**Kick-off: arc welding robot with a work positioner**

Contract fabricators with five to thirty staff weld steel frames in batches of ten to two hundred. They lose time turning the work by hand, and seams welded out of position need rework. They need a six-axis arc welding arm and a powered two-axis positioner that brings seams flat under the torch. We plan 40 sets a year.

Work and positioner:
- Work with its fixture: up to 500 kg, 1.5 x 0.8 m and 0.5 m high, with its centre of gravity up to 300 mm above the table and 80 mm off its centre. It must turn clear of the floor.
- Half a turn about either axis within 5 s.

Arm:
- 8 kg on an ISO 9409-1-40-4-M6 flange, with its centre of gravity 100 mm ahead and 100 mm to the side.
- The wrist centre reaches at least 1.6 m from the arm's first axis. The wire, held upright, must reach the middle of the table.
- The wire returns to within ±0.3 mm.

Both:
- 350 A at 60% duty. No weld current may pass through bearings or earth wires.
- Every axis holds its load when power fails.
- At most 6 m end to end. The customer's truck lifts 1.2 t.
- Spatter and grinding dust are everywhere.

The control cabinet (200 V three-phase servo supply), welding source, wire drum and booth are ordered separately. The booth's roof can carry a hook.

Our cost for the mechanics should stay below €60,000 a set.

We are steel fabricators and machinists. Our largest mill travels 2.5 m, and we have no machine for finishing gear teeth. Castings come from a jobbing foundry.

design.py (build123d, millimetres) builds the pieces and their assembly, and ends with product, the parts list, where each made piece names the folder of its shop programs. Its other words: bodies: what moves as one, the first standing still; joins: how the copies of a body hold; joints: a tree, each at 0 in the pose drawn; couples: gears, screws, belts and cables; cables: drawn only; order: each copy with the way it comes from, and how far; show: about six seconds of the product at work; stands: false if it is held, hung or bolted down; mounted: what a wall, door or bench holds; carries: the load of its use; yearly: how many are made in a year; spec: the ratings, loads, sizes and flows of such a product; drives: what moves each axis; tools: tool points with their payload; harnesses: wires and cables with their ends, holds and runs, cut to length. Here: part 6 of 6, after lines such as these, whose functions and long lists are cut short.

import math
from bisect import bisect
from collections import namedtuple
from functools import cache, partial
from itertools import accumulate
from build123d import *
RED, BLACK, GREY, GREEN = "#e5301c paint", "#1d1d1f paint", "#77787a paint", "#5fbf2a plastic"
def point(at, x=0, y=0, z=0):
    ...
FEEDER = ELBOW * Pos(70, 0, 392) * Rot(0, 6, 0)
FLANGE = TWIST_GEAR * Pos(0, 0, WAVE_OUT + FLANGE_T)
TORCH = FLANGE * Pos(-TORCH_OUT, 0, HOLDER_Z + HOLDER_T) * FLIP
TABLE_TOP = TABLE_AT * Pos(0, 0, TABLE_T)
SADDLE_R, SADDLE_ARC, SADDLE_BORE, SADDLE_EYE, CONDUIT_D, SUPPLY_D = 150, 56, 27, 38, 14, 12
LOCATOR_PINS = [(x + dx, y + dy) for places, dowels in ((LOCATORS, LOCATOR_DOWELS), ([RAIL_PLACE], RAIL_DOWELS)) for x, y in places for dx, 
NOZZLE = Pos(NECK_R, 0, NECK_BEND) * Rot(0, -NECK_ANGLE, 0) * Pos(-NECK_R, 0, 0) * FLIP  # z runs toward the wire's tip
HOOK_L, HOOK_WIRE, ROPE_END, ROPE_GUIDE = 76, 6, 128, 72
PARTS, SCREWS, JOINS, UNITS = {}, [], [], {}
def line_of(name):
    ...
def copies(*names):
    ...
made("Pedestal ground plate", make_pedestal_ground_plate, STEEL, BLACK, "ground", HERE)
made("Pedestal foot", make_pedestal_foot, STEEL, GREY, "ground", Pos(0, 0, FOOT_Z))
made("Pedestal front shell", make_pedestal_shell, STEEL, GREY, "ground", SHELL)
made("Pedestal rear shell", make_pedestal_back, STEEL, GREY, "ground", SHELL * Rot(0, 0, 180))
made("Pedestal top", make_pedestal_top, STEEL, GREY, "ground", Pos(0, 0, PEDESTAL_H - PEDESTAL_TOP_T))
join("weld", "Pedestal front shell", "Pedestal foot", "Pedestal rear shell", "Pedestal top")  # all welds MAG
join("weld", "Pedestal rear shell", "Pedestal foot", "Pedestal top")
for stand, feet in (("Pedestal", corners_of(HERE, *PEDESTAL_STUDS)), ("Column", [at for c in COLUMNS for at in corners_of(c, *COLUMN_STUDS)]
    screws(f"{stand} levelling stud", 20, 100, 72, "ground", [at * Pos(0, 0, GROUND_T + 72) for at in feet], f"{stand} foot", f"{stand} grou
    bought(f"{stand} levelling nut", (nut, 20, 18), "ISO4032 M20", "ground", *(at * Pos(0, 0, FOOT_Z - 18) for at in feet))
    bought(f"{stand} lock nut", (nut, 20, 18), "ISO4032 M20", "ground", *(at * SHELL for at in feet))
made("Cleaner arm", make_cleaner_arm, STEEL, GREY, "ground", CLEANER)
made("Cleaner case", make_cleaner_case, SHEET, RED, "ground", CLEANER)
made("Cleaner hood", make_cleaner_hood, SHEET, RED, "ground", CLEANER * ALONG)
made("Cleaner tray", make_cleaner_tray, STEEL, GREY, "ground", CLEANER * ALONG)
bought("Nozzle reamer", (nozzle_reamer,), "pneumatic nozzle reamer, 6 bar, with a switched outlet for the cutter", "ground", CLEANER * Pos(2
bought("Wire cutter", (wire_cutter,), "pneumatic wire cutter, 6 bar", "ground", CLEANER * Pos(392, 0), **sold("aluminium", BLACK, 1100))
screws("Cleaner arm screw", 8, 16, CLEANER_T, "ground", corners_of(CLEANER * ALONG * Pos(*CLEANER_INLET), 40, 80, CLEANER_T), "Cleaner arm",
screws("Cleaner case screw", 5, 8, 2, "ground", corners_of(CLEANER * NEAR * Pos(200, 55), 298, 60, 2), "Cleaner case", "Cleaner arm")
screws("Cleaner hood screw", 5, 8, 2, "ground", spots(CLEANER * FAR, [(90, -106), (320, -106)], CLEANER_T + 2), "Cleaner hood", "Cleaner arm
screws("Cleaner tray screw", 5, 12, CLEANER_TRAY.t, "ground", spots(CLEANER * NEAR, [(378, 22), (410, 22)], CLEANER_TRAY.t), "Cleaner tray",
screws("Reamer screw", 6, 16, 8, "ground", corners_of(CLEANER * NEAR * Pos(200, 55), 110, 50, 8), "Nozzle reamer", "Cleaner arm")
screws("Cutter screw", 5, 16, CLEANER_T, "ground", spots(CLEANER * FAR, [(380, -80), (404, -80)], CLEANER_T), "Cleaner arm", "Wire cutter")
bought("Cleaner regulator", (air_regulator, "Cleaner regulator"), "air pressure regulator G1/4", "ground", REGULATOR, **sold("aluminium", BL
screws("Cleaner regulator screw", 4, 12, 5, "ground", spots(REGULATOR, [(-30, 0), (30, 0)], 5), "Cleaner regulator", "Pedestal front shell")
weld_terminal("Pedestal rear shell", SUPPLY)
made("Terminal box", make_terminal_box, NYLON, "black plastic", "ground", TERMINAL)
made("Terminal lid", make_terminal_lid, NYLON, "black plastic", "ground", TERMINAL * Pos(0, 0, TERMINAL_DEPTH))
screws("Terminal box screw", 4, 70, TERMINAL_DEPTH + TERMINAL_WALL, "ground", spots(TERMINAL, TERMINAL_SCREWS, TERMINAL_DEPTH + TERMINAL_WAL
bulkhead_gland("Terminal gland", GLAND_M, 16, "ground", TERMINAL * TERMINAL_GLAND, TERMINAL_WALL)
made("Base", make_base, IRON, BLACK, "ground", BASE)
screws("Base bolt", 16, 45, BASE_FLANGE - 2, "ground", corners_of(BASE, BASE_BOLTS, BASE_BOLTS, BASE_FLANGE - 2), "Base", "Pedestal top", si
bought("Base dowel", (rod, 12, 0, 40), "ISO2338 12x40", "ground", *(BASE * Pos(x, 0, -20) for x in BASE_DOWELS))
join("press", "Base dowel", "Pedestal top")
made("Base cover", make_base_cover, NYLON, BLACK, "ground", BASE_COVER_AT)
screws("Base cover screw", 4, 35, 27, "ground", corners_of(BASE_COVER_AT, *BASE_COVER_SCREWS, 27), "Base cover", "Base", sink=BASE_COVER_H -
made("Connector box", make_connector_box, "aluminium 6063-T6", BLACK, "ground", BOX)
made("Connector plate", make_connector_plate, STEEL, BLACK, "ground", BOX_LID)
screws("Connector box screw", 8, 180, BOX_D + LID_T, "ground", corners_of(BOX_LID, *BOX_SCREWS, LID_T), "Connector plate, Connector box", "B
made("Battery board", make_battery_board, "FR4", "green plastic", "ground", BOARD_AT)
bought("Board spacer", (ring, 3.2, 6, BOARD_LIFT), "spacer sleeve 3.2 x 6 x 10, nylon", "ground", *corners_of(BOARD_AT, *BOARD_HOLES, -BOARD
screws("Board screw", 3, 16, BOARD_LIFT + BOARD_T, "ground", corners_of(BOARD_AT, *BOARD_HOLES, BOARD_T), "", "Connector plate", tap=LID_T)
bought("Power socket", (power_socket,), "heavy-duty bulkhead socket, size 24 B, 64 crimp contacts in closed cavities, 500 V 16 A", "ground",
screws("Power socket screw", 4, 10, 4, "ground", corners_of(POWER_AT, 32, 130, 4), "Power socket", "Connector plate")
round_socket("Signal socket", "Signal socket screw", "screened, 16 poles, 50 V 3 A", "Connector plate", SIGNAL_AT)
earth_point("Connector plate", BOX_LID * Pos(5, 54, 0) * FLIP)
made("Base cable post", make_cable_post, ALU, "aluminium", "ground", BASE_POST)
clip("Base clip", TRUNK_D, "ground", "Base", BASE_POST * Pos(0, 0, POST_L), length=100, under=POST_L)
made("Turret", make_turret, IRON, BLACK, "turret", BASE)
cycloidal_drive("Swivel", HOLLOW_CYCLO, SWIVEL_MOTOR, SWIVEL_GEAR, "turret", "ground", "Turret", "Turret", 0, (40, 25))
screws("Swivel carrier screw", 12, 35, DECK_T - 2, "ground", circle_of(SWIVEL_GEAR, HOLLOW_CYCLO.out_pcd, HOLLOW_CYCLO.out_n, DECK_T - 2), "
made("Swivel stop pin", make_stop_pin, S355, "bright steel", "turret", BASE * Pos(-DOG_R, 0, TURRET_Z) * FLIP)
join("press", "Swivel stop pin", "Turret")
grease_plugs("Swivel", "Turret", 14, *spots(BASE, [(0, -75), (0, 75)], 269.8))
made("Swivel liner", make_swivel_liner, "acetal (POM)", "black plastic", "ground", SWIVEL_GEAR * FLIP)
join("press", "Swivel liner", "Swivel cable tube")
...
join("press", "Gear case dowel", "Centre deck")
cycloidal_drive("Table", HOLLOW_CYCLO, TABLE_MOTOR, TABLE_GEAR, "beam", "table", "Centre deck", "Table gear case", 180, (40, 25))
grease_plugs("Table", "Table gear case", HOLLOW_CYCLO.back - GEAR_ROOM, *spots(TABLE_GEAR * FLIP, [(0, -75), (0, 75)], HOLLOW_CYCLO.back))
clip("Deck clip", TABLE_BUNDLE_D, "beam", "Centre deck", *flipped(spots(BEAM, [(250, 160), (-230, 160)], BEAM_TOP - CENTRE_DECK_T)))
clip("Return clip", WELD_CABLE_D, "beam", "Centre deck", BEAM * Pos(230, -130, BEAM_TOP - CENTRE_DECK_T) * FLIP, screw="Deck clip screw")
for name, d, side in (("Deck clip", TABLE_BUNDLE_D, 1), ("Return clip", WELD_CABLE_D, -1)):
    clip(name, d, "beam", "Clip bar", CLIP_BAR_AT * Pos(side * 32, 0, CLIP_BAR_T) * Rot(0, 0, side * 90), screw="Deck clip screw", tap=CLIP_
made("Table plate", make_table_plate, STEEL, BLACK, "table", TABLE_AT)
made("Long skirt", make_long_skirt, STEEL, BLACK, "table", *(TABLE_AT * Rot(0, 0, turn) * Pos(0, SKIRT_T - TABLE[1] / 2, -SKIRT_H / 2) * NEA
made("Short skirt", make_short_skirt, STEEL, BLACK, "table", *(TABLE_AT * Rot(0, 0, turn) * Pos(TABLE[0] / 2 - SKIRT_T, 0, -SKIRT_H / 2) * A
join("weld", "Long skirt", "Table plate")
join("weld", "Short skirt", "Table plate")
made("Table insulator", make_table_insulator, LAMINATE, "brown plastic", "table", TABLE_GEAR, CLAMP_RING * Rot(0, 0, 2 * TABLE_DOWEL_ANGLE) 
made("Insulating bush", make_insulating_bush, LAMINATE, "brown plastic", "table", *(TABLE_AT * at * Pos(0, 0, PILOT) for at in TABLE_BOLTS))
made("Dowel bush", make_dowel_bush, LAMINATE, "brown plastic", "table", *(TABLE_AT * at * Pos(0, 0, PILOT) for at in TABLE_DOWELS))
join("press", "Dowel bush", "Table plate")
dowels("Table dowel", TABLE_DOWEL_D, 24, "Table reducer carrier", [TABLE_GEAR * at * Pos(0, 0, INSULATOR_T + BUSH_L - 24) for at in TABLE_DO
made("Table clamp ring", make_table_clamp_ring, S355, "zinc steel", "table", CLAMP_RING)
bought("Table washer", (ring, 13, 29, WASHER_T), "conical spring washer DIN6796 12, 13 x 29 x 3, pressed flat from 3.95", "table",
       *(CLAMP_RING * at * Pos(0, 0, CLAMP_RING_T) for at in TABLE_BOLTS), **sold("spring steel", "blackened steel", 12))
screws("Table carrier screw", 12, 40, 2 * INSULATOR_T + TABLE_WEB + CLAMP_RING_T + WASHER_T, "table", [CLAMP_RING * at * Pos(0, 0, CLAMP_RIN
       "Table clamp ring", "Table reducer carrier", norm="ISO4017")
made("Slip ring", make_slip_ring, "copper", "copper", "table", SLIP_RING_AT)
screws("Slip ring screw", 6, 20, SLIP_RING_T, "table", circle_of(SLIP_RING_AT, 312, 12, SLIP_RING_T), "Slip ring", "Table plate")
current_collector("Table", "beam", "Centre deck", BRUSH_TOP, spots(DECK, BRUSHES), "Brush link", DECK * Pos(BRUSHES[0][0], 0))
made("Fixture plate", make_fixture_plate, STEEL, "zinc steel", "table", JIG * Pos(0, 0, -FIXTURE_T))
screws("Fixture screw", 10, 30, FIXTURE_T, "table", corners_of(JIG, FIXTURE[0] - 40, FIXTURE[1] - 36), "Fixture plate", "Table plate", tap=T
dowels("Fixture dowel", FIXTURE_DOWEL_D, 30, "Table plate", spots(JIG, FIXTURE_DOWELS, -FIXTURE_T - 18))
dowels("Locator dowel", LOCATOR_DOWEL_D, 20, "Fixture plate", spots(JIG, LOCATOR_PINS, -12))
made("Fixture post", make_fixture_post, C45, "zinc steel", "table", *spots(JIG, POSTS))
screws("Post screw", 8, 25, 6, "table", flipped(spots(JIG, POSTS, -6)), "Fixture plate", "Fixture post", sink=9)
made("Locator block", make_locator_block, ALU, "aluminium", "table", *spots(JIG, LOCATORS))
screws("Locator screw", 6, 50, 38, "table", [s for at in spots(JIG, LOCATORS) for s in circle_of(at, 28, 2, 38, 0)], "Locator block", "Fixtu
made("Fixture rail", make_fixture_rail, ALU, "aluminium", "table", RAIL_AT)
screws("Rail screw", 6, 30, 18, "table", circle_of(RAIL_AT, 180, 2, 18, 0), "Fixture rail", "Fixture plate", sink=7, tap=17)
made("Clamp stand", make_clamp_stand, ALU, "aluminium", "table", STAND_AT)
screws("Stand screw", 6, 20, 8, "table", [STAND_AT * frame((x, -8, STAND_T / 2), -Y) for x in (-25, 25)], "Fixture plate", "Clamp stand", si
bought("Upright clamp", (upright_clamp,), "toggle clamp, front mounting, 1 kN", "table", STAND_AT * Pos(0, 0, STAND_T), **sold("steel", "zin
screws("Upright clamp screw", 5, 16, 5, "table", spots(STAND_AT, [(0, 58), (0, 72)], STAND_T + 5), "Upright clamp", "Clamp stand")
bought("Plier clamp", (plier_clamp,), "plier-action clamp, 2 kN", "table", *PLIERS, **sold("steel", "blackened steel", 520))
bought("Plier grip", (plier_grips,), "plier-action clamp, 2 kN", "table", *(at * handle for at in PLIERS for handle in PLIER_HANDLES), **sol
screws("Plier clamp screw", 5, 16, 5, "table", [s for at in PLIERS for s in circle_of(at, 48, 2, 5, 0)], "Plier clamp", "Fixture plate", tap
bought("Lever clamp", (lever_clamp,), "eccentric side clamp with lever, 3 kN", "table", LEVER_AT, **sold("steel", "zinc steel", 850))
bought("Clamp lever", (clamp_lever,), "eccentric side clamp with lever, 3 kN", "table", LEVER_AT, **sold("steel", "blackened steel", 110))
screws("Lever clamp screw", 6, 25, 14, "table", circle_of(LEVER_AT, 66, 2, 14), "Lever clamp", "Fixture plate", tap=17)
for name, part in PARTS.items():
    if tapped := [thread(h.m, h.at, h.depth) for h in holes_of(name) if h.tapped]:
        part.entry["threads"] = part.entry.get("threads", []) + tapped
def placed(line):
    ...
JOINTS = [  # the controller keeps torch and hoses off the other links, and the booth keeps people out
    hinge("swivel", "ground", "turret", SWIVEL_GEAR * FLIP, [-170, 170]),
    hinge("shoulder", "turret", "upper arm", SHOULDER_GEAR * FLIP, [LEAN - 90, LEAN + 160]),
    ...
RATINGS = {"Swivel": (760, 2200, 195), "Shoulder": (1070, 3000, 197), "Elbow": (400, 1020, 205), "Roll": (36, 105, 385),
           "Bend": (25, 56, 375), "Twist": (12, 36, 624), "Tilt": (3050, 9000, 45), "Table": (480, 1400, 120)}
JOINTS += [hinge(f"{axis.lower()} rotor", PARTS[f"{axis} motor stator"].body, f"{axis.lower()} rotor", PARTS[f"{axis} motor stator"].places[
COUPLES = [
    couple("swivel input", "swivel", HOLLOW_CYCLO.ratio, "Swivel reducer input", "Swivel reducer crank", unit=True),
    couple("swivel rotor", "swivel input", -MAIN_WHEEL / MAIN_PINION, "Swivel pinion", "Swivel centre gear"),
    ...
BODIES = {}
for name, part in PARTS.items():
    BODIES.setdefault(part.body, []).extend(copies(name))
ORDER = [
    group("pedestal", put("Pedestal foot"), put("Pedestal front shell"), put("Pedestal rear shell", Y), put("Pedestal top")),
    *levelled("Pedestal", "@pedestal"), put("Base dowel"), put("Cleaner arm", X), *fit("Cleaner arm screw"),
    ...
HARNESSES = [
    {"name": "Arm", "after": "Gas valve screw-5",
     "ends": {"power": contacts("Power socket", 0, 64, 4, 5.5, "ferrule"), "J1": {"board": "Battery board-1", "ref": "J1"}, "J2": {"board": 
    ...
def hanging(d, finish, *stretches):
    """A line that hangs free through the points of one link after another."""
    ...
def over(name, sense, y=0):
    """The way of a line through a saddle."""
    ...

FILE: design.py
# Both supply lines hang from the balancer with a reserve loop: each is about 4 m long, and welding on the table takes 2.7 m
LINES = [
    hanging(38, "black rubber", ("elbow housing", point(FEEDER, -85), point(FEEDER, -130), (10, 0, 2560)), ("forearm", (-325, 0, 2610), (-560, 0, 2505)),
            ("flange", (-655, 0, 2315), point(TORCH, z=110), point(TORCH, z=74))),  # torch package: Bowden liner, current, gas, air for breakaway and for wire brake, STOP1, STOP2, SENSE
    hanging(6, "black rubber", ("flange", (-670, -10, 2315), (-730, -10, 2075), (-700, -10, 1905), point(TORCH * NOZZLE, -33, 0, -28))),  # SENSE, to the search contact
    hanging(CONDUIT_D, "black rubber", ("elbow housing", point(FEEDER, 246), (775, 0, 2475), (917, 30, 2358))),  # Bowden conduit of the welding wire, and its kink guard
    hanging(CONDUIT_D, GREEN, ("elbow housing", (917, 30, 2358), (940, 40, 2150), (975, 75, 1920), (1035, 110, 1850), (1085, 144, 1940)),
            ("balancer rope", (1080, 144, 2245), (990, 144, 2640)), over("Upper saddle", 1, -6), ("balancer rope", (585, 250, 2555), (610, 320, 2080)),
            ("ground", (800, 500, 1990), (1350, 750, 1990), (1520, 775, 1760), point(SPOOL, -12))),
    hanging(SADDLE_BORE - 1, "black rubber", ("elbow housing", point(FEEDER, 150, -7, -90), (660, 70, 2425)), over("Lower saddle", -1),
            ("elbow housing", (925, 100, 2270), (960, 125, 1930), (1040, 150, 1840))),  # gas and air, in the stiff sleeve that carries the lower saddle
    hanging(SUPPLY_D, "black rubber", ("elbow housing", (1040, 150, 1840), (1090, 160, 1940)),
            ("balancer rope", (1084, 158, 2245), (992, 158, 2640)), over("Upper saddle", 1, 7), ("balancer rope", (570, 262, 2555), (570, 262, 2100), (610, 290, 1980)),
            ("ground", (790, 520, 1985), (1350, 772, 1990), (1555, 790, 1785), point(SPOOL, 13))),  # gas and air, beyond the sleeve
    hanging(8, "#1c5fc4 plastic", ("beam", (-1180, -1560, 900), (-1215, -1560, 640), (-1325, -1550, 670), (-1425, -1520, 635), (-1455, -1500, 555), (-1452, -1520, 640),
                                   (-1430, -1540, 900))),  # spare air line, for fixtures with cylinders
    hanging(3, "steel", ("ground", point(BALANCER, z=-ROPE_GUIDE)), ("balancer rope", point(HOOK, z=HOOK_L))),  # rope of the balancer
]

if __name__ == "__main__":
    assembly = Compound(children=[
        *placed("Pedestal ground plate"),  # Pedestal ground plate
        *placed("Pedestal foot"),  # Pedestal foot
        *placed("Pedestal front shell"),  # Pedestal front shell
        *placed("Pedestal rear shell"),  # Pedestal rear shell
        *placed("Pedestal top"),  # Pedestal top
        *placed("Levelling stud"),  # Levelling stud
        *placed("Levelling nut"),  # Levelling nut
        *placed("Cleaner arm"),  # Cleaner arm
        *placed("Cleaner case"),  # Cleaner case
        *placed("Cleaner hood"),  # Cleaner hood
        *placed("Cleaner tray"),  # Cleaner tray
        *placed("Nozzle reamer"),  # Nozzle reamer
        *placed("Wire cutter"),  # Wire cutter
        *placed("Cleaner arm screw"),  # Cleaner arm screw
        *placed("Cleaner case screw"),  # Cleaner case screw
        *placed("Cleaner tray screw"),  # Cleaner tray screw
        *placed("Reamer screw"),  # Reamer screw
        *placed("Cutter screw"),  # Cutter screw
        *placed("Cleaner regulator"),  # Cleaner regulator
        *placed("Cleaner regulator screw"),  # Cleaner regulator screw
        *placed("Weld socket"),  # Weld socket
        *placed("Weld socket screw"),  # Weld socket screw
        *placed("Weld socket bolt"),  # Weld socket bolt
        *placed("Terminal box"),  # Terminal box
        *placed("Terminal lid"),  # Terminal lid
        *placed("Terminal box screw"),  # Terminal box screw
        *placed("Terminal gland"),  # Terminal gland
        *placed("Terminal gland nut"),  # Terminal gland nut
        *placed("Base"),  # Base
        *placed("Base bolt"),  # Base bolt
        *placed("Base dowel"),  # Base dowel
        *placed("Base cover"),  # Base cover
        *placed("Base cover screw"),  # Base cover screw
        *placed("Connector box"),  # Connector box
        *placed("Connector plate"),  # Connector plate
        *placed("Connector box screw"),  # Connector box screw
        *placed("Battery board"),  # Battery board
        *placed("Board spacer"),  # Board spacer
        *placed("Board screw"),  # Board screw
        *placed("Power socket"),  # Power socket
        *placed("Power socket screw"),  # Power socket screw
        *placed("Signal socket"),  # Signal socket
        *placed("Signal socket screw"),  # Signal socket screw
        *placed("Earth lock washer"),  # Earth lock washer
        *placed("Earth screw"),  # Earth screw
        *placed("Base cable post"),  # Base cable post
        *placed("Base clip"),  # Base clip
        *placed("Base clip screw"),  # Base clip screw
        *placed("Turret"),  # Turret
        *placed("Swivel reducer case"),  # Swivel reducer case
        *placed("Swivel reducer carrier"),  # Swivel reducer carrier
        *placed("Swivel reducer disc"),  # Swivel reducer disc
        *placed("Swivel reducer crank"),  # Swivel reducer crank
        *placed("Swivel case screw"),  # Swivel case screw
        *placed("Swivel motor stator"),  # Swivel motor stator
        *placed("Swivel motor rotor"),  # Swivel motor rotor
        *placed("Swivel motor brake"),  # Swivel motor brake
        *placed("Swivel motor encoder"),  # Swivel motor encoder
        *placed("Swivel motor screw"),  # Swivel motor screw
        *placed("Motor key"),  # Motor key
        *placed("Pinion set screw"),  # Pinion set screw
        *placed("Swivel reducer input"),  # Swivel reducer input
        *placed("Swivel pinion"),  # Swivel pinion
        *placed("Swivel centre gear"),  # Swivel centre gear
        *placed("Swivel gear screw"),  # Swivel gear screw
        *placed("Swivel cable tube"),  # Swivel cable tube
        *placed("Swivel tube seal"),  # Swivel tube seal
        *placed("Swivel carrier screw"),  # Swivel carrier screw
        *placed("Swivel stop pin"),  # Swivel stop pin
        *placed("Grease plug"),  # Grease plug
        *placed("Swivel liner"),  # Swivel liner
        *placed("Boot seat"),  # Boot seat
        *placed("Swivel boot"),  # Swivel boot
        *placed("Boot ring"),  # Boot ring
        *placed("Boot screw"),  # Boot screw
        *placed("Lug plate"),  # Lug plate
        *placed("Harness plate"),  # Harness plate
        *placed("Lug plate screw"),  # Lug plate screw
        *placed("Harness plate screw"),  # Harness plate screw
        *placed("Weld cable coupler"),  # Weld cable coupler
        *placed("Coupler screw"),  # Coupler screw
        *placed("Coupler clip"),  # Coupler clip
        *placed("Coupler clip screw"),  # Coupler clip screw
        *placed("Turret clip"),  # Turret clip
        *placed("Clip screw"),  # Clip screw
        *placed("Rim clip"),  # Rim clip
        *placed("Shoulder clip"),  # Shoulder clip
        *placed("Short clip screw"),  # Short clip screw
        *placed("Weld line clip"),  # Weld line clip
        *placed("Plate clip screw"),  # Plate clip screw
        *placed("Weld line gland"),  # Weld line gland
        *placed("Weld line gland nut"),  # Weld line gland nut
        *placed("Upper arm"),  # Upper arm
        *placed("Shoulder reducer case"),  # Shoulder reducer case
        *placed("Shoulder reducer carrier"),  # Shoulder reducer carrier
        *placed("Shoulder reducer disc"),  # Shoulder reducer disc
        *placed("Shoulder reducer crank"),  # Shoulder reducer crank
        *placed("Shoulder case screw"),  # Shoulder case screw
        *placed("Shoulder motor stator"),  # Shoulder motor stator
        *placed("Shoulder motor rotor"),  # Shoulder motor rotor
        *placed("Shoulder motor brake"),  # Shoulder motor brake
        *placed("Shoulder motor encoder"),  # Shoulder motor encoder
        *placed("Shoulder motor screw"),  # Shoulder motor screw
        *placed("Shoulder pinion"),  # Shoulder pinion
        *placed("Shoulder hub ring"),  # Shoulder hub ring
        *placed("Shoulder carrier screw"),  # Shoulder carrier screw
        *placed("Shoulder hub cover"),  # Shoulder hub cover
        *placed("Arm cover screw"),  # Arm cover screw
        *placed("Elbow hub ring"),  # Elbow hub ring
        *placed("Elbow carrier screw"),  # Elbow carrier screw
        *placed("Elbow hub cover"),  # Elbow hub cover
        *placed("Core plug"),  # Core plug
        *placed("Shoulder buffer foot"),  # Shoulder buffer foot
        *placed("Shoulder buffer"),  # Shoulder buffer
        *placed("Arm clip"),  # Arm clip
        *placed("Weld line post"),  # Weld line post
        *placed("Weld line clip screw"),  # Weld line clip screw
        *placed("Harness cover"),  # Harness cover
        *placed("Elbow housing"),  # Elbow housing
        *placed("Elbow reducer case"),  # Elbow reducer case
        *placed("Elbow reducer carrier"),  # Elbow reducer carrier
        *placed("Elbow reducer disc"),  # Elbow reducer disc
        *placed("Elbow reducer crank"),  # Elbow reducer crank
        *placed("Elbow case screw"),  # Elbow case screw
        *placed("Elbow motor stator"),  # Elbow motor stator
        *placed("Elbow motor rotor"),  # Elbow motor rotor
        *placed("Elbow motor brake"),  # Elbow motor brake
        *placed("Elbow motor encoder"),  # Elbow motor encoder
        *placed("Elbow motor screw"),  # Elbow motor screw
        *placed("Elbow pinion"),  # Elbow pinion
        *placed("Motor cap"),  # Motor cap
        *placed("Motor cap screw"),  # Motor cap screw
        *placed("Plug bridge"),  # Plug bridge
        *placed("Plug bridge screw"),  # Plug bridge screw
        *placed("Rear cover"),  # Rear cover
        *placed("Rear cover screw"),  # Rear cover screw
        *placed("Barrel plug"),  # Barrel plug
        *placed("Elbow cable post"),  # Elbow cable post
        *placed("Elbow clip"),  # Elbow clip
        *placed("Elbow clip screw"),  # Elbow clip screw
        *placed("Gland plate"),  # Gland plate
        *placed("Harness gland"),  # Harness gland
        *placed("Feeder gland"),  # Feeder gland
        *placed("Feeder gland nut"),  # Feeder gland nut
        *placed("Roll sleeve"),  # Roll sleeve
        *placed("Roll sleeve screw"),  # Roll sleeve screw
        *placed("Roll shaft"),  # Roll shaft
        *placed("Roll front bearing inner ring"),  # Roll front bearing inner ring
        *placed("Roll front bearing outer ring"),  # Roll front bearing outer ring
        *placed("Roll rear bearing inner ring"),  # Roll rear bearing inner ring
        *placed("Roll rear bearing outer ring"),  # Roll rear bearing outer ring
        *placed("Roll spacer"),  # Roll spacer
        *placed("Roll lock nut"),  # Roll lock nut
        *placed("Roll seal"),  # Roll seal
        *placed("Roll reducer housing"),  # Roll reducer housing
        *placed("Roll reducer flexspline"),  # Roll reducer flexspline
        *placed("Roll wave generator"),  # Roll wave generator
        *placed("Roll input key"),  # Roll input key
        *placed("Roll output screw"),  # Roll output screw
        *placed("Roll gear case"),  # Roll gear case
        *placed("Roll case screw"),  # Roll case screw
        *placed("Roll gear"),  # Roll gear
        *placed("Roll gear set screw"),  # Roll gear set screw
        *placed("Roll pinion"),  # Roll pinion
        *placed("Roll set screw"),  # Roll set screw
        *placed("Roll motor stator"),  # Roll motor stator
        *placed("Roll motor rotor"),  # Roll motor rotor
        *placed("Roll motor brake"),  # Roll motor brake
        *placed("Roll motor encoder"),  # Roll motor encoder
        *placed("Roll motor screw"),  # Roll motor screw
        *placed("Roll motor key"),  # Roll motor key
        *placed("Roll liner"),  # Roll liner
        *placed("Roll liner screw"),  # Roll liner screw
        *placed("Forearm"),  # Forearm
        *placed("Forearm screw"),  # Forearm screw
        *placed("Forearm dowel"),  # Forearm dowel
        *placed("Tie pin"),  # Tie pin
        *placed("Wrist body"),  # Wrist body
        *placed("Bend reducer housing"),  # Bend reducer housing
        *placed("Bend reducer flexspline"),  # Bend reducer flexspline
        *placed("Bend wave generator"),  # Bend wave generator
        *placed("Bend input key"),  # Bend input key
        *placed("Twist reducer housing"),  # Twist reducer housing
        *placed("Twist reducer flexspline"),  # Twist reducer flexspline
        *placed("Twist wave generator"),  # Twist wave generator
        *placed("Twist input key"),  # Twist input key
        *placed("Bend case screw"),  # Bend case screw
        *placed("Bend output screw"),  # Bend output screw
        *placed("Twist case screw"),  # Twist case screw
        *placed("Twist output screw"),  # Twist output screw
        *placed("Wrist trunnion"),  # Wrist trunnion
        *placed("Wrist trunnion screw"),  # Wrist trunnion screw
        *placed("Bearing cap"),  # Bearing cap
        *placed("Bearing cap screw"),  # Bearing cap screw
        *placed("Ear bearing inner ring"),  # Ear bearing inner ring
        *placed("Ear bearing outer ring"),  # Ear bearing outer ring
        *placed("Cross shaft"),  # Cross shaft
        *placed("Mitre bearing inner ring"),  # Mitre bearing inner ring
        *placed("Mitre bearing outer ring"),  # Mitre bearing outer ring
        *placed("Pulley bearing inner ring"),  # Pulley bearing inner ring
        *placed("Pulley bearing outer ring"),  # Pulley bearing outer ring
        *placed("Twist shaft"),  # Twist shaft
        *placed("Twist bearing inner ring"),  # Twist bearing inner ring
        *placed("Twist bearing outer ring"),  # Twist bearing outer ring
        *placed("Twist sleeve"),  # Twist sleeve
        *placed("Cross shaft key"),  # Cross shaft key
        *placed("Driving mitre gear"),  # Driving mitre gear
        *placed("Wrist set screw"),  # Wrist set screw
        *placed("Driven mitre gear"),  # Driven mitre gear
        *placed("Bend motor plate"),  # Bend motor plate
        *placed("Motor plate screw"),  # Motor plate screw
        *placed("Bend motor stator"),  # Bend motor stator
        *placed("Bend motor rotor"),  # Bend motor rotor
        *placed("Bend motor brake"),  # Bend motor brake
        *placed("Bend motor encoder"),  # Bend motor encoder
        *placed("Bend motor screw"),  # Bend motor screw
        *placed("Bend motor key"),  # Bend motor key
        *placed("Bend motor pulley"),  # Bend motor pulley
        *placed("Bend pulley"),  # Bend pulley
        *placed("Bend belt"),  # Bend belt
        *placed("Twist motor plate"),  # Twist motor plate
        *placed("Twist motor stator"),  # Twist motor stator
        *placed("Twist motor rotor"),  # Twist motor rotor
        *placed("Twist motor brake"),  # Twist motor brake
        *placed("Twist motor encoder"),  # Twist motor encoder
        *placed("Twist motor screw"),  # Twist motor screw
        *placed("Twist motor key"),  # Twist motor key
        *placed("Twist motor pulley"),  # Twist motor pulley
        *placed("Twist pulley"),  # Twist pulley
        *placed("Twist belt"),  # Twist belt
        *placed("Cover gasket"),  # Cover gasket
        *placed("Wrist cover"),  # Wrist cover
        *placed("Wrist cover screw"),  # Wrist cover screw
        *placed("Tool flange"),  # Tool flange
        *placed("Flange dowel"),  # Flange dowel
        *placed("Breakaway head"),  # Breakaway head
        *placed("Breakaway bellows"),  # Breakaway bellows
        *placed("Breakaway ring"),  # Breakaway ring
        *placed("Breakaway cylinder"),  # Breakaway cylinder
        *placed("Torch body"),  # Torch body
        *placed("Torch wire brake"),  # Torch wire brake
        *placed("Torch neck"),  # Torch neck
        *placed("Gas nozzle"),  # Gas nozzle
        *placed("Contact tip"),  # Contact tip
        *placed("Search contact"),  # Search contact
        *placed("Feeder drive"),  # Feeder drive
        *placed("Feeder roll block"),  # Feeder roll block
        *placed("Feeder torch socket"),  # Feeder torch socket
        *placed("Tool adapter"),  # Tool adapter
        *placed("Tool adapter screw"),  # Tool adapter screw
        *placed("Breakaway screw"),  # Breakaway screw
        *placed("Torch holder"),  # Torch holder
        *placed("Holder screw"),  # Holder screw
        *placed("Torch screw"),  # Torch screw
        *placed("Locating dowel"),  # Locating dowel
        *placed("Feeder foot"),  # Feeder foot
        *placed("Feeder cheek"),  # Feeder cheek
        *placed("Feeder foot screw"),  # Feeder foot screw
        *placed("Feeder screw"),  # Feeder screw
        *placed("Gas valve"),  # Gas valve
        *placed("Gas valve screw"),  # Gas valve screw
        *placed("Wire brake valve"),  # Wire brake valve
        *placed("Breakaway regulator"),  # Breakaway regulator
        *placed("Breakaway regulator screw"),  # Breakaway regulator screw
        *placed("Upper saddle"),  # Upper saddle
        *placed("Lower saddle"),  # Lower saddle
        *placed("Balancer"),  # Balancer
        *placed("Balancer knob"),  # Balancer knob
        *placed("Balancer rope stop"),  # Balancer rope stop
        *placed("Balancer hook"),  # Balancer hook
        *placed("Column ground plate"),  # Column ground plate
        *placed("Column foot"),  # Column foot
        *placed("Tail shell"),  # Tail shell
        *placed("Drive shell"),  # Drive shell
        *placed("Column back"),  # Column back
        *placed("Column gusset"),  # Column gusset
        *placed("Column lid"),  # Column lid
        *placed("Drive plate"),  # Drive plate
        *placed("Column cover"),  # Column cover
        *placed("Column cover screw"),  # Column cover screw
        *placed("Column socket"),  # Column socket
        *placed("Column socket screw"),  # Column socket screw
        *placed("Column signal socket"),  # Column signal socket
        *placed("Tail clip"),  # Tail clip
        *placed("Drive clip"),  # Drive clip
        *placed("Tail bearing housing"),  # Tail bearing housing
        *placed("Tail bearing insert"),  # Tail bearing insert
        *placed("Tail set screw"),  # Tail set screw
        *placed("Tail bearing bolt"),  # Tail bearing bolt
        *placed("Tail bearing nut"),  # Tail bearing nut
        *placed("Tail trunnion"),  # Tail trunnion
        *placed("Trunnion screw"),  # Trunnion screw
        *placed("Trunnion liner"),  # Trunnion liner
        *placed("Ring standoff"),  # Ring standoff
        *placed("Tilt slip ring"),  # Tilt slip ring
        *placed("Tilt ring screw"),  # Tilt ring screw
        *placed("Return bush"),  # Return bush
        *placed("Return stud"),  # Return stud
        *placed("Return stud bolt"),  # Return stud bolt
        *placed("Tilt brush sleeve"),  # Tilt brush sleeve
        *placed("Tilt brush holder"),  # Tilt brush holder
        *placed("Tilt brush block"),  # Tilt brush block
        *placed("Brush screw"),  # Brush screw
        *placed("Brush link"),  # Brush link
        *placed("Brush link bolt"),  # Brush link bolt
        *placed("Tilt housing"),  # Tilt housing
        *placed("Tilt housing dowel"),  # Tilt housing dowel
        *placed("Tilt reducer case"),  # Tilt reducer case
        *placed("Tilt reducer carrier"),  # Tilt reducer carrier
        *placed("Tilt reducer disc"),  # Tilt reducer disc
        *placed("Tilt reducer crank"),  # Tilt reducer crank
        *placed("Tilt case screw"),  # Tilt case screw
        *placed("Tilt motor stator"),  # Tilt motor stator
        *placed("Tilt motor rotor"),  # Tilt motor rotor
        *placed("Tilt motor brake"),  # Tilt motor brake
        *placed("Tilt motor encoder"),  # Tilt motor encoder
        *placed("Tilt motor screw"),  # Tilt motor screw
        *placed("Tilt motor key"),  # Tilt motor key
        *placed("Tilt pinion"),  # Tilt pinion
        *placed("Tilt adapter"),  # Tilt adapter
        *placed("Tilt carrier screw"),  # Tilt carrier screw
        *placed("Adapter bolt"),  # Adapter bolt
        *placed("Beam bottom"),  # Beam bottom
        *placed("Beam top"),  # Beam top
        *placed("Beam side"),  # Beam side
        *placed("Beam diaphragm"),  # Beam diaphragm
        *placed("Beam flange"),  # Beam flange
        *placed("Upright front"),  # Upright front
        *placed("Tail upright back"),  # Tail upright back
        *placed("Drive upright back"),  # Drive upright back
        *placed("Upright cap"),  # Upright cap
        *placed("Beam dowel"),  # Beam dowel
        *placed("Clip bar"),  # Clip bar
        *placed("Beam conduit"),  # Beam conduit
        *placed("Hand hole cover"),  # Hand hole cover
        *placed("Hand hole screw"),  # Hand hole screw
        *placed("Counterweight"),  # Counterweight
        *placed("Weight bolt"),  # Weight bolt
        *placed("Lifting eye"),  # Lifting eye
        *placed("Centre deck"),  # Centre deck
        *placed("Centre end"),  # Centre end
        *placed("Centre side"),  # Centre side
        *placed("Beam bolt"),  # Beam bolt
        *placed("Guard"),  # Guard
        *placed("Guard screw"),  # Guard screw
        *placed("Table gear case"),  # Table gear case
        *placed("Gear case screw"),  # Gear case screw
        *placed("Gear case dowel"),  # Gear case dowel
        *placed("Table reducer case"),  # Table reducer case
        *placed("Table reducer carrier"),  # Table reducer carrier
        *placed("Table reducer disc"),  # Table reducer disc
        *placed("Table reducer crank"),  # Table reducer crank
        *placed("Table case screw"),  # Table case screw
        *placed("Table motor stator"),  # Table motor stator
        *placed("Table motor rotor"),  # Table motor rotor
        *placed("Table motor brake"),  # Table motor brake
        *placed("Table motor encoder"),  # Table motor encoder
        *placed("Table motor screw"),  # Table motor screw
        *placed("Table reducer input"),  # Table reducer input
        *placed("Table pinion"),  # Table pinion
        *placed("Table centre gear"),  # Table centre gear
        *placed("Table gear screw"),  # Table gear screw
        *placed("Table cable tube"),  # Table cable tube
        *placed("Table tube seal"),  # Table tube seal
        *placed("Deck clip"),  # Deck clip
        *placed("Return clip"),  # Return clip
        *placed("Table plate"),  # Table plate
        *placed("Long skirt"),  # Long skirt
        *placed("Short skirt"),  # Short skirt
        *placed("Table insulator"),  # Table insulator
        *placed("Insulating bush"),  # Insulating bush
        *placed("Dowel bush"),  # Dowel bush
        *placed("Table dowel"),  # Table dowel
        *placed("Table clamp ring"),  # Table clamp ring
        *placed("Table washer"),  # Table washer
        *placed("Table carrier screw"),  # Table carrier screw
        *placed("Slip ring"),  # Slip ring
        *placed("Slip ring screw"),  # Slip ring screw
        *placed("Table brush sleeve"),  # Table brush sleeve
        *placed("Table brush holder"),  # Table brush holder
        *placed("Table brush block"),  # Table brush block
        *placed("Fixture plate"),  # Fixture plate
        *placed("Fixture screw"),  # Fixture screw
        *placed("Fixture dowel"),  # Fixture dowel
        *placed("Fixture post"),  # Fixture post
        *placed("Post screw"),  # Post screw
        *placed("Locator block"),  # Locator block
        *placed("Locator screw"),  # Locator screw
        *placed("Fixture rail"),  # Fixture rail
        *placed("Rail screw"),  # Rail screw
        *placed("Clamp stand"),  # Clamp stand
        *placed("Stand screw"),  # Stand screw
        *placed("Upright clamp"),  # Upright clamp
        *placed("Upright clamp screw"),  # Upright clamp screw
        *placed("Plier clamp"),  # Plier clamp
        *placed("Plier grip"),  # Plier grip
        *placed("Plier clamp screw"),  # Plier clamp screw
        *placed("Lever clamp"),  # Lever clamp
        *placed("Clamp lever"),  # Clamp lever
        *placed("Lever clamp screw"),  # Lever clamp screw
    ])

product = {
    "name": "Arc welding arm with drop-centre positioner",
    "yearly": 40,
    "pieces": {line_of(name): part.entry for name, part in PARTS.items()},
    "bodies": BODIES,
    "joins": JOINS,
    "joints": JOINTS,
    "couples": COUPLES,
    "drives": [{"joint": axis.lower(), "by": copies(f"{axis} motor stator", f"{axis} motor rotor"), "rated": rated, "peak": peak, "speed": speed, "brake": True,
                **({"with": "bend"} if axis == "Twist" else {})} for axis, (rated, peak, speed) in RATINGS.items()],
    "tools": [{"on": "Tool flange-1", "at": point(FLANGE), "payload_kg": 8}, {"on": "Table plate-1", "at": point(TABLE_TOP), "payload_kg": 500}],
    "order": ORDER,
    "harnesses": HARNESSES,
    # Supply, from the controller cabinet, which is left out:
    #   200 V three-phase, one servo amplifier an axis: 8, 9.5, 5.5, 1.3, 1 and 1 A by the power socket and harnesses Arm, Roll and Wrist; 16 A by Tilt, 5.5 A by Table.
    #   24 V, 6 A: one brake output an axis (0.8 A, wrist 0.3 A), gas valve (0.25 A), wire brake valve (0.1 A) and the breakaway's switch; each output has a 2 A fuse of its own.
    #   48 V, 1.7 A, fused at 4 A: the feeder's driver, by harness Arm.
    #   5 V, 0.8 A, fused at 2 A: eight encoders on RS-485, by signal sockets of their own. Each screen has a pin, and is earthed at the connector plate or the amplifier.
    #   3.6 V (VBAT) keeps the turn counts: for the arm from the battery board's cell, for tilt and table from a cell on each amplifier, by the columns' signal sockets.
    #   Arm and columns each have an earth screw, and every motor its earth core.
    #   Weld current, 350 A: pedestal's socket, harness Weld supply up axis 1, coupler, harness Weld line, feeder, torch package, torch;
    #     back by the insulated table, its slip ring and brushes, harness Weld return, the tilt's slip ring and brushes, and harness Column return to the tail column's socket.
    #     It touches neither frame, bearings nor earth.
    #   Seam search: the source's 42 V, 20 mA input by SENSE to the search contact, and back by the weld return; output CLAMP works the wire brake's valve meanwhile.
    #   Gas, 15 l/min, and air, 6 bar: spool housing, feeder's unions, gas valve, regulator or wire brake valve, torch package; nozzle, breakaway or wire brake.
    #   The cleaner takes shop air at its regulator, and 24 V for its valves by harness Cleaner signal.
    # The cell's stop buttons and the breakaway's switch (STOP1, STOP2) open the amplifiers' contactor and the brake rail, and all springs brake.
    "cables": LINES,
    "show": [
        {"move": {"swivel": 41, "shoulder": 86, "elbow": -37, "roll": 44, "bend": -68, "twist": 32, "tilt": -20}, "seconds": 1.6},
        {"move": {"swivel": 44.3, "shoulder": 94.5, "elbow": -44.4, "roll": 44.7, "bend": -70.4, "twist": 33.7}, "seconds": 0.6},
        {"move": {"swivel": 50.7, "shoulder": 87.7, "elbow": -32.3, "roll": 47.5, "bend": -75.6, "twist": 38.1}, "seconds": 1.8, "steady": True},
        {"move": {"swivel": 47, "shoulder": 70, "elbow": -30, "roll": 46, "bend": -73, "twist": 36}, "seconds": 0.6},
        {"move": {"swivel": 0, "shoulder": 0, "elbow": 0, "roll": 0, "bend": 0, "twist": 0}, "seconds": 1.2},
        {"move": {"tilt": 45, "table": 360}, "seconds": 3},
        {"move": {"tilt": 0}, "seconds": 1},
    ],
    "carries": [{"on": ["Table plate-1"], "newtons": 4900}],
    "stands": False,
    "mounted": copies("Pedestal ground plate", "Column ground plate", "Balancer"),  # by M20 anchors in the floor; the balancer by a hook in the booth's roof
    "spec": {"grams": 2200000},  # the arm weighs 215 kg; pedestal and positioner are an estimate
}
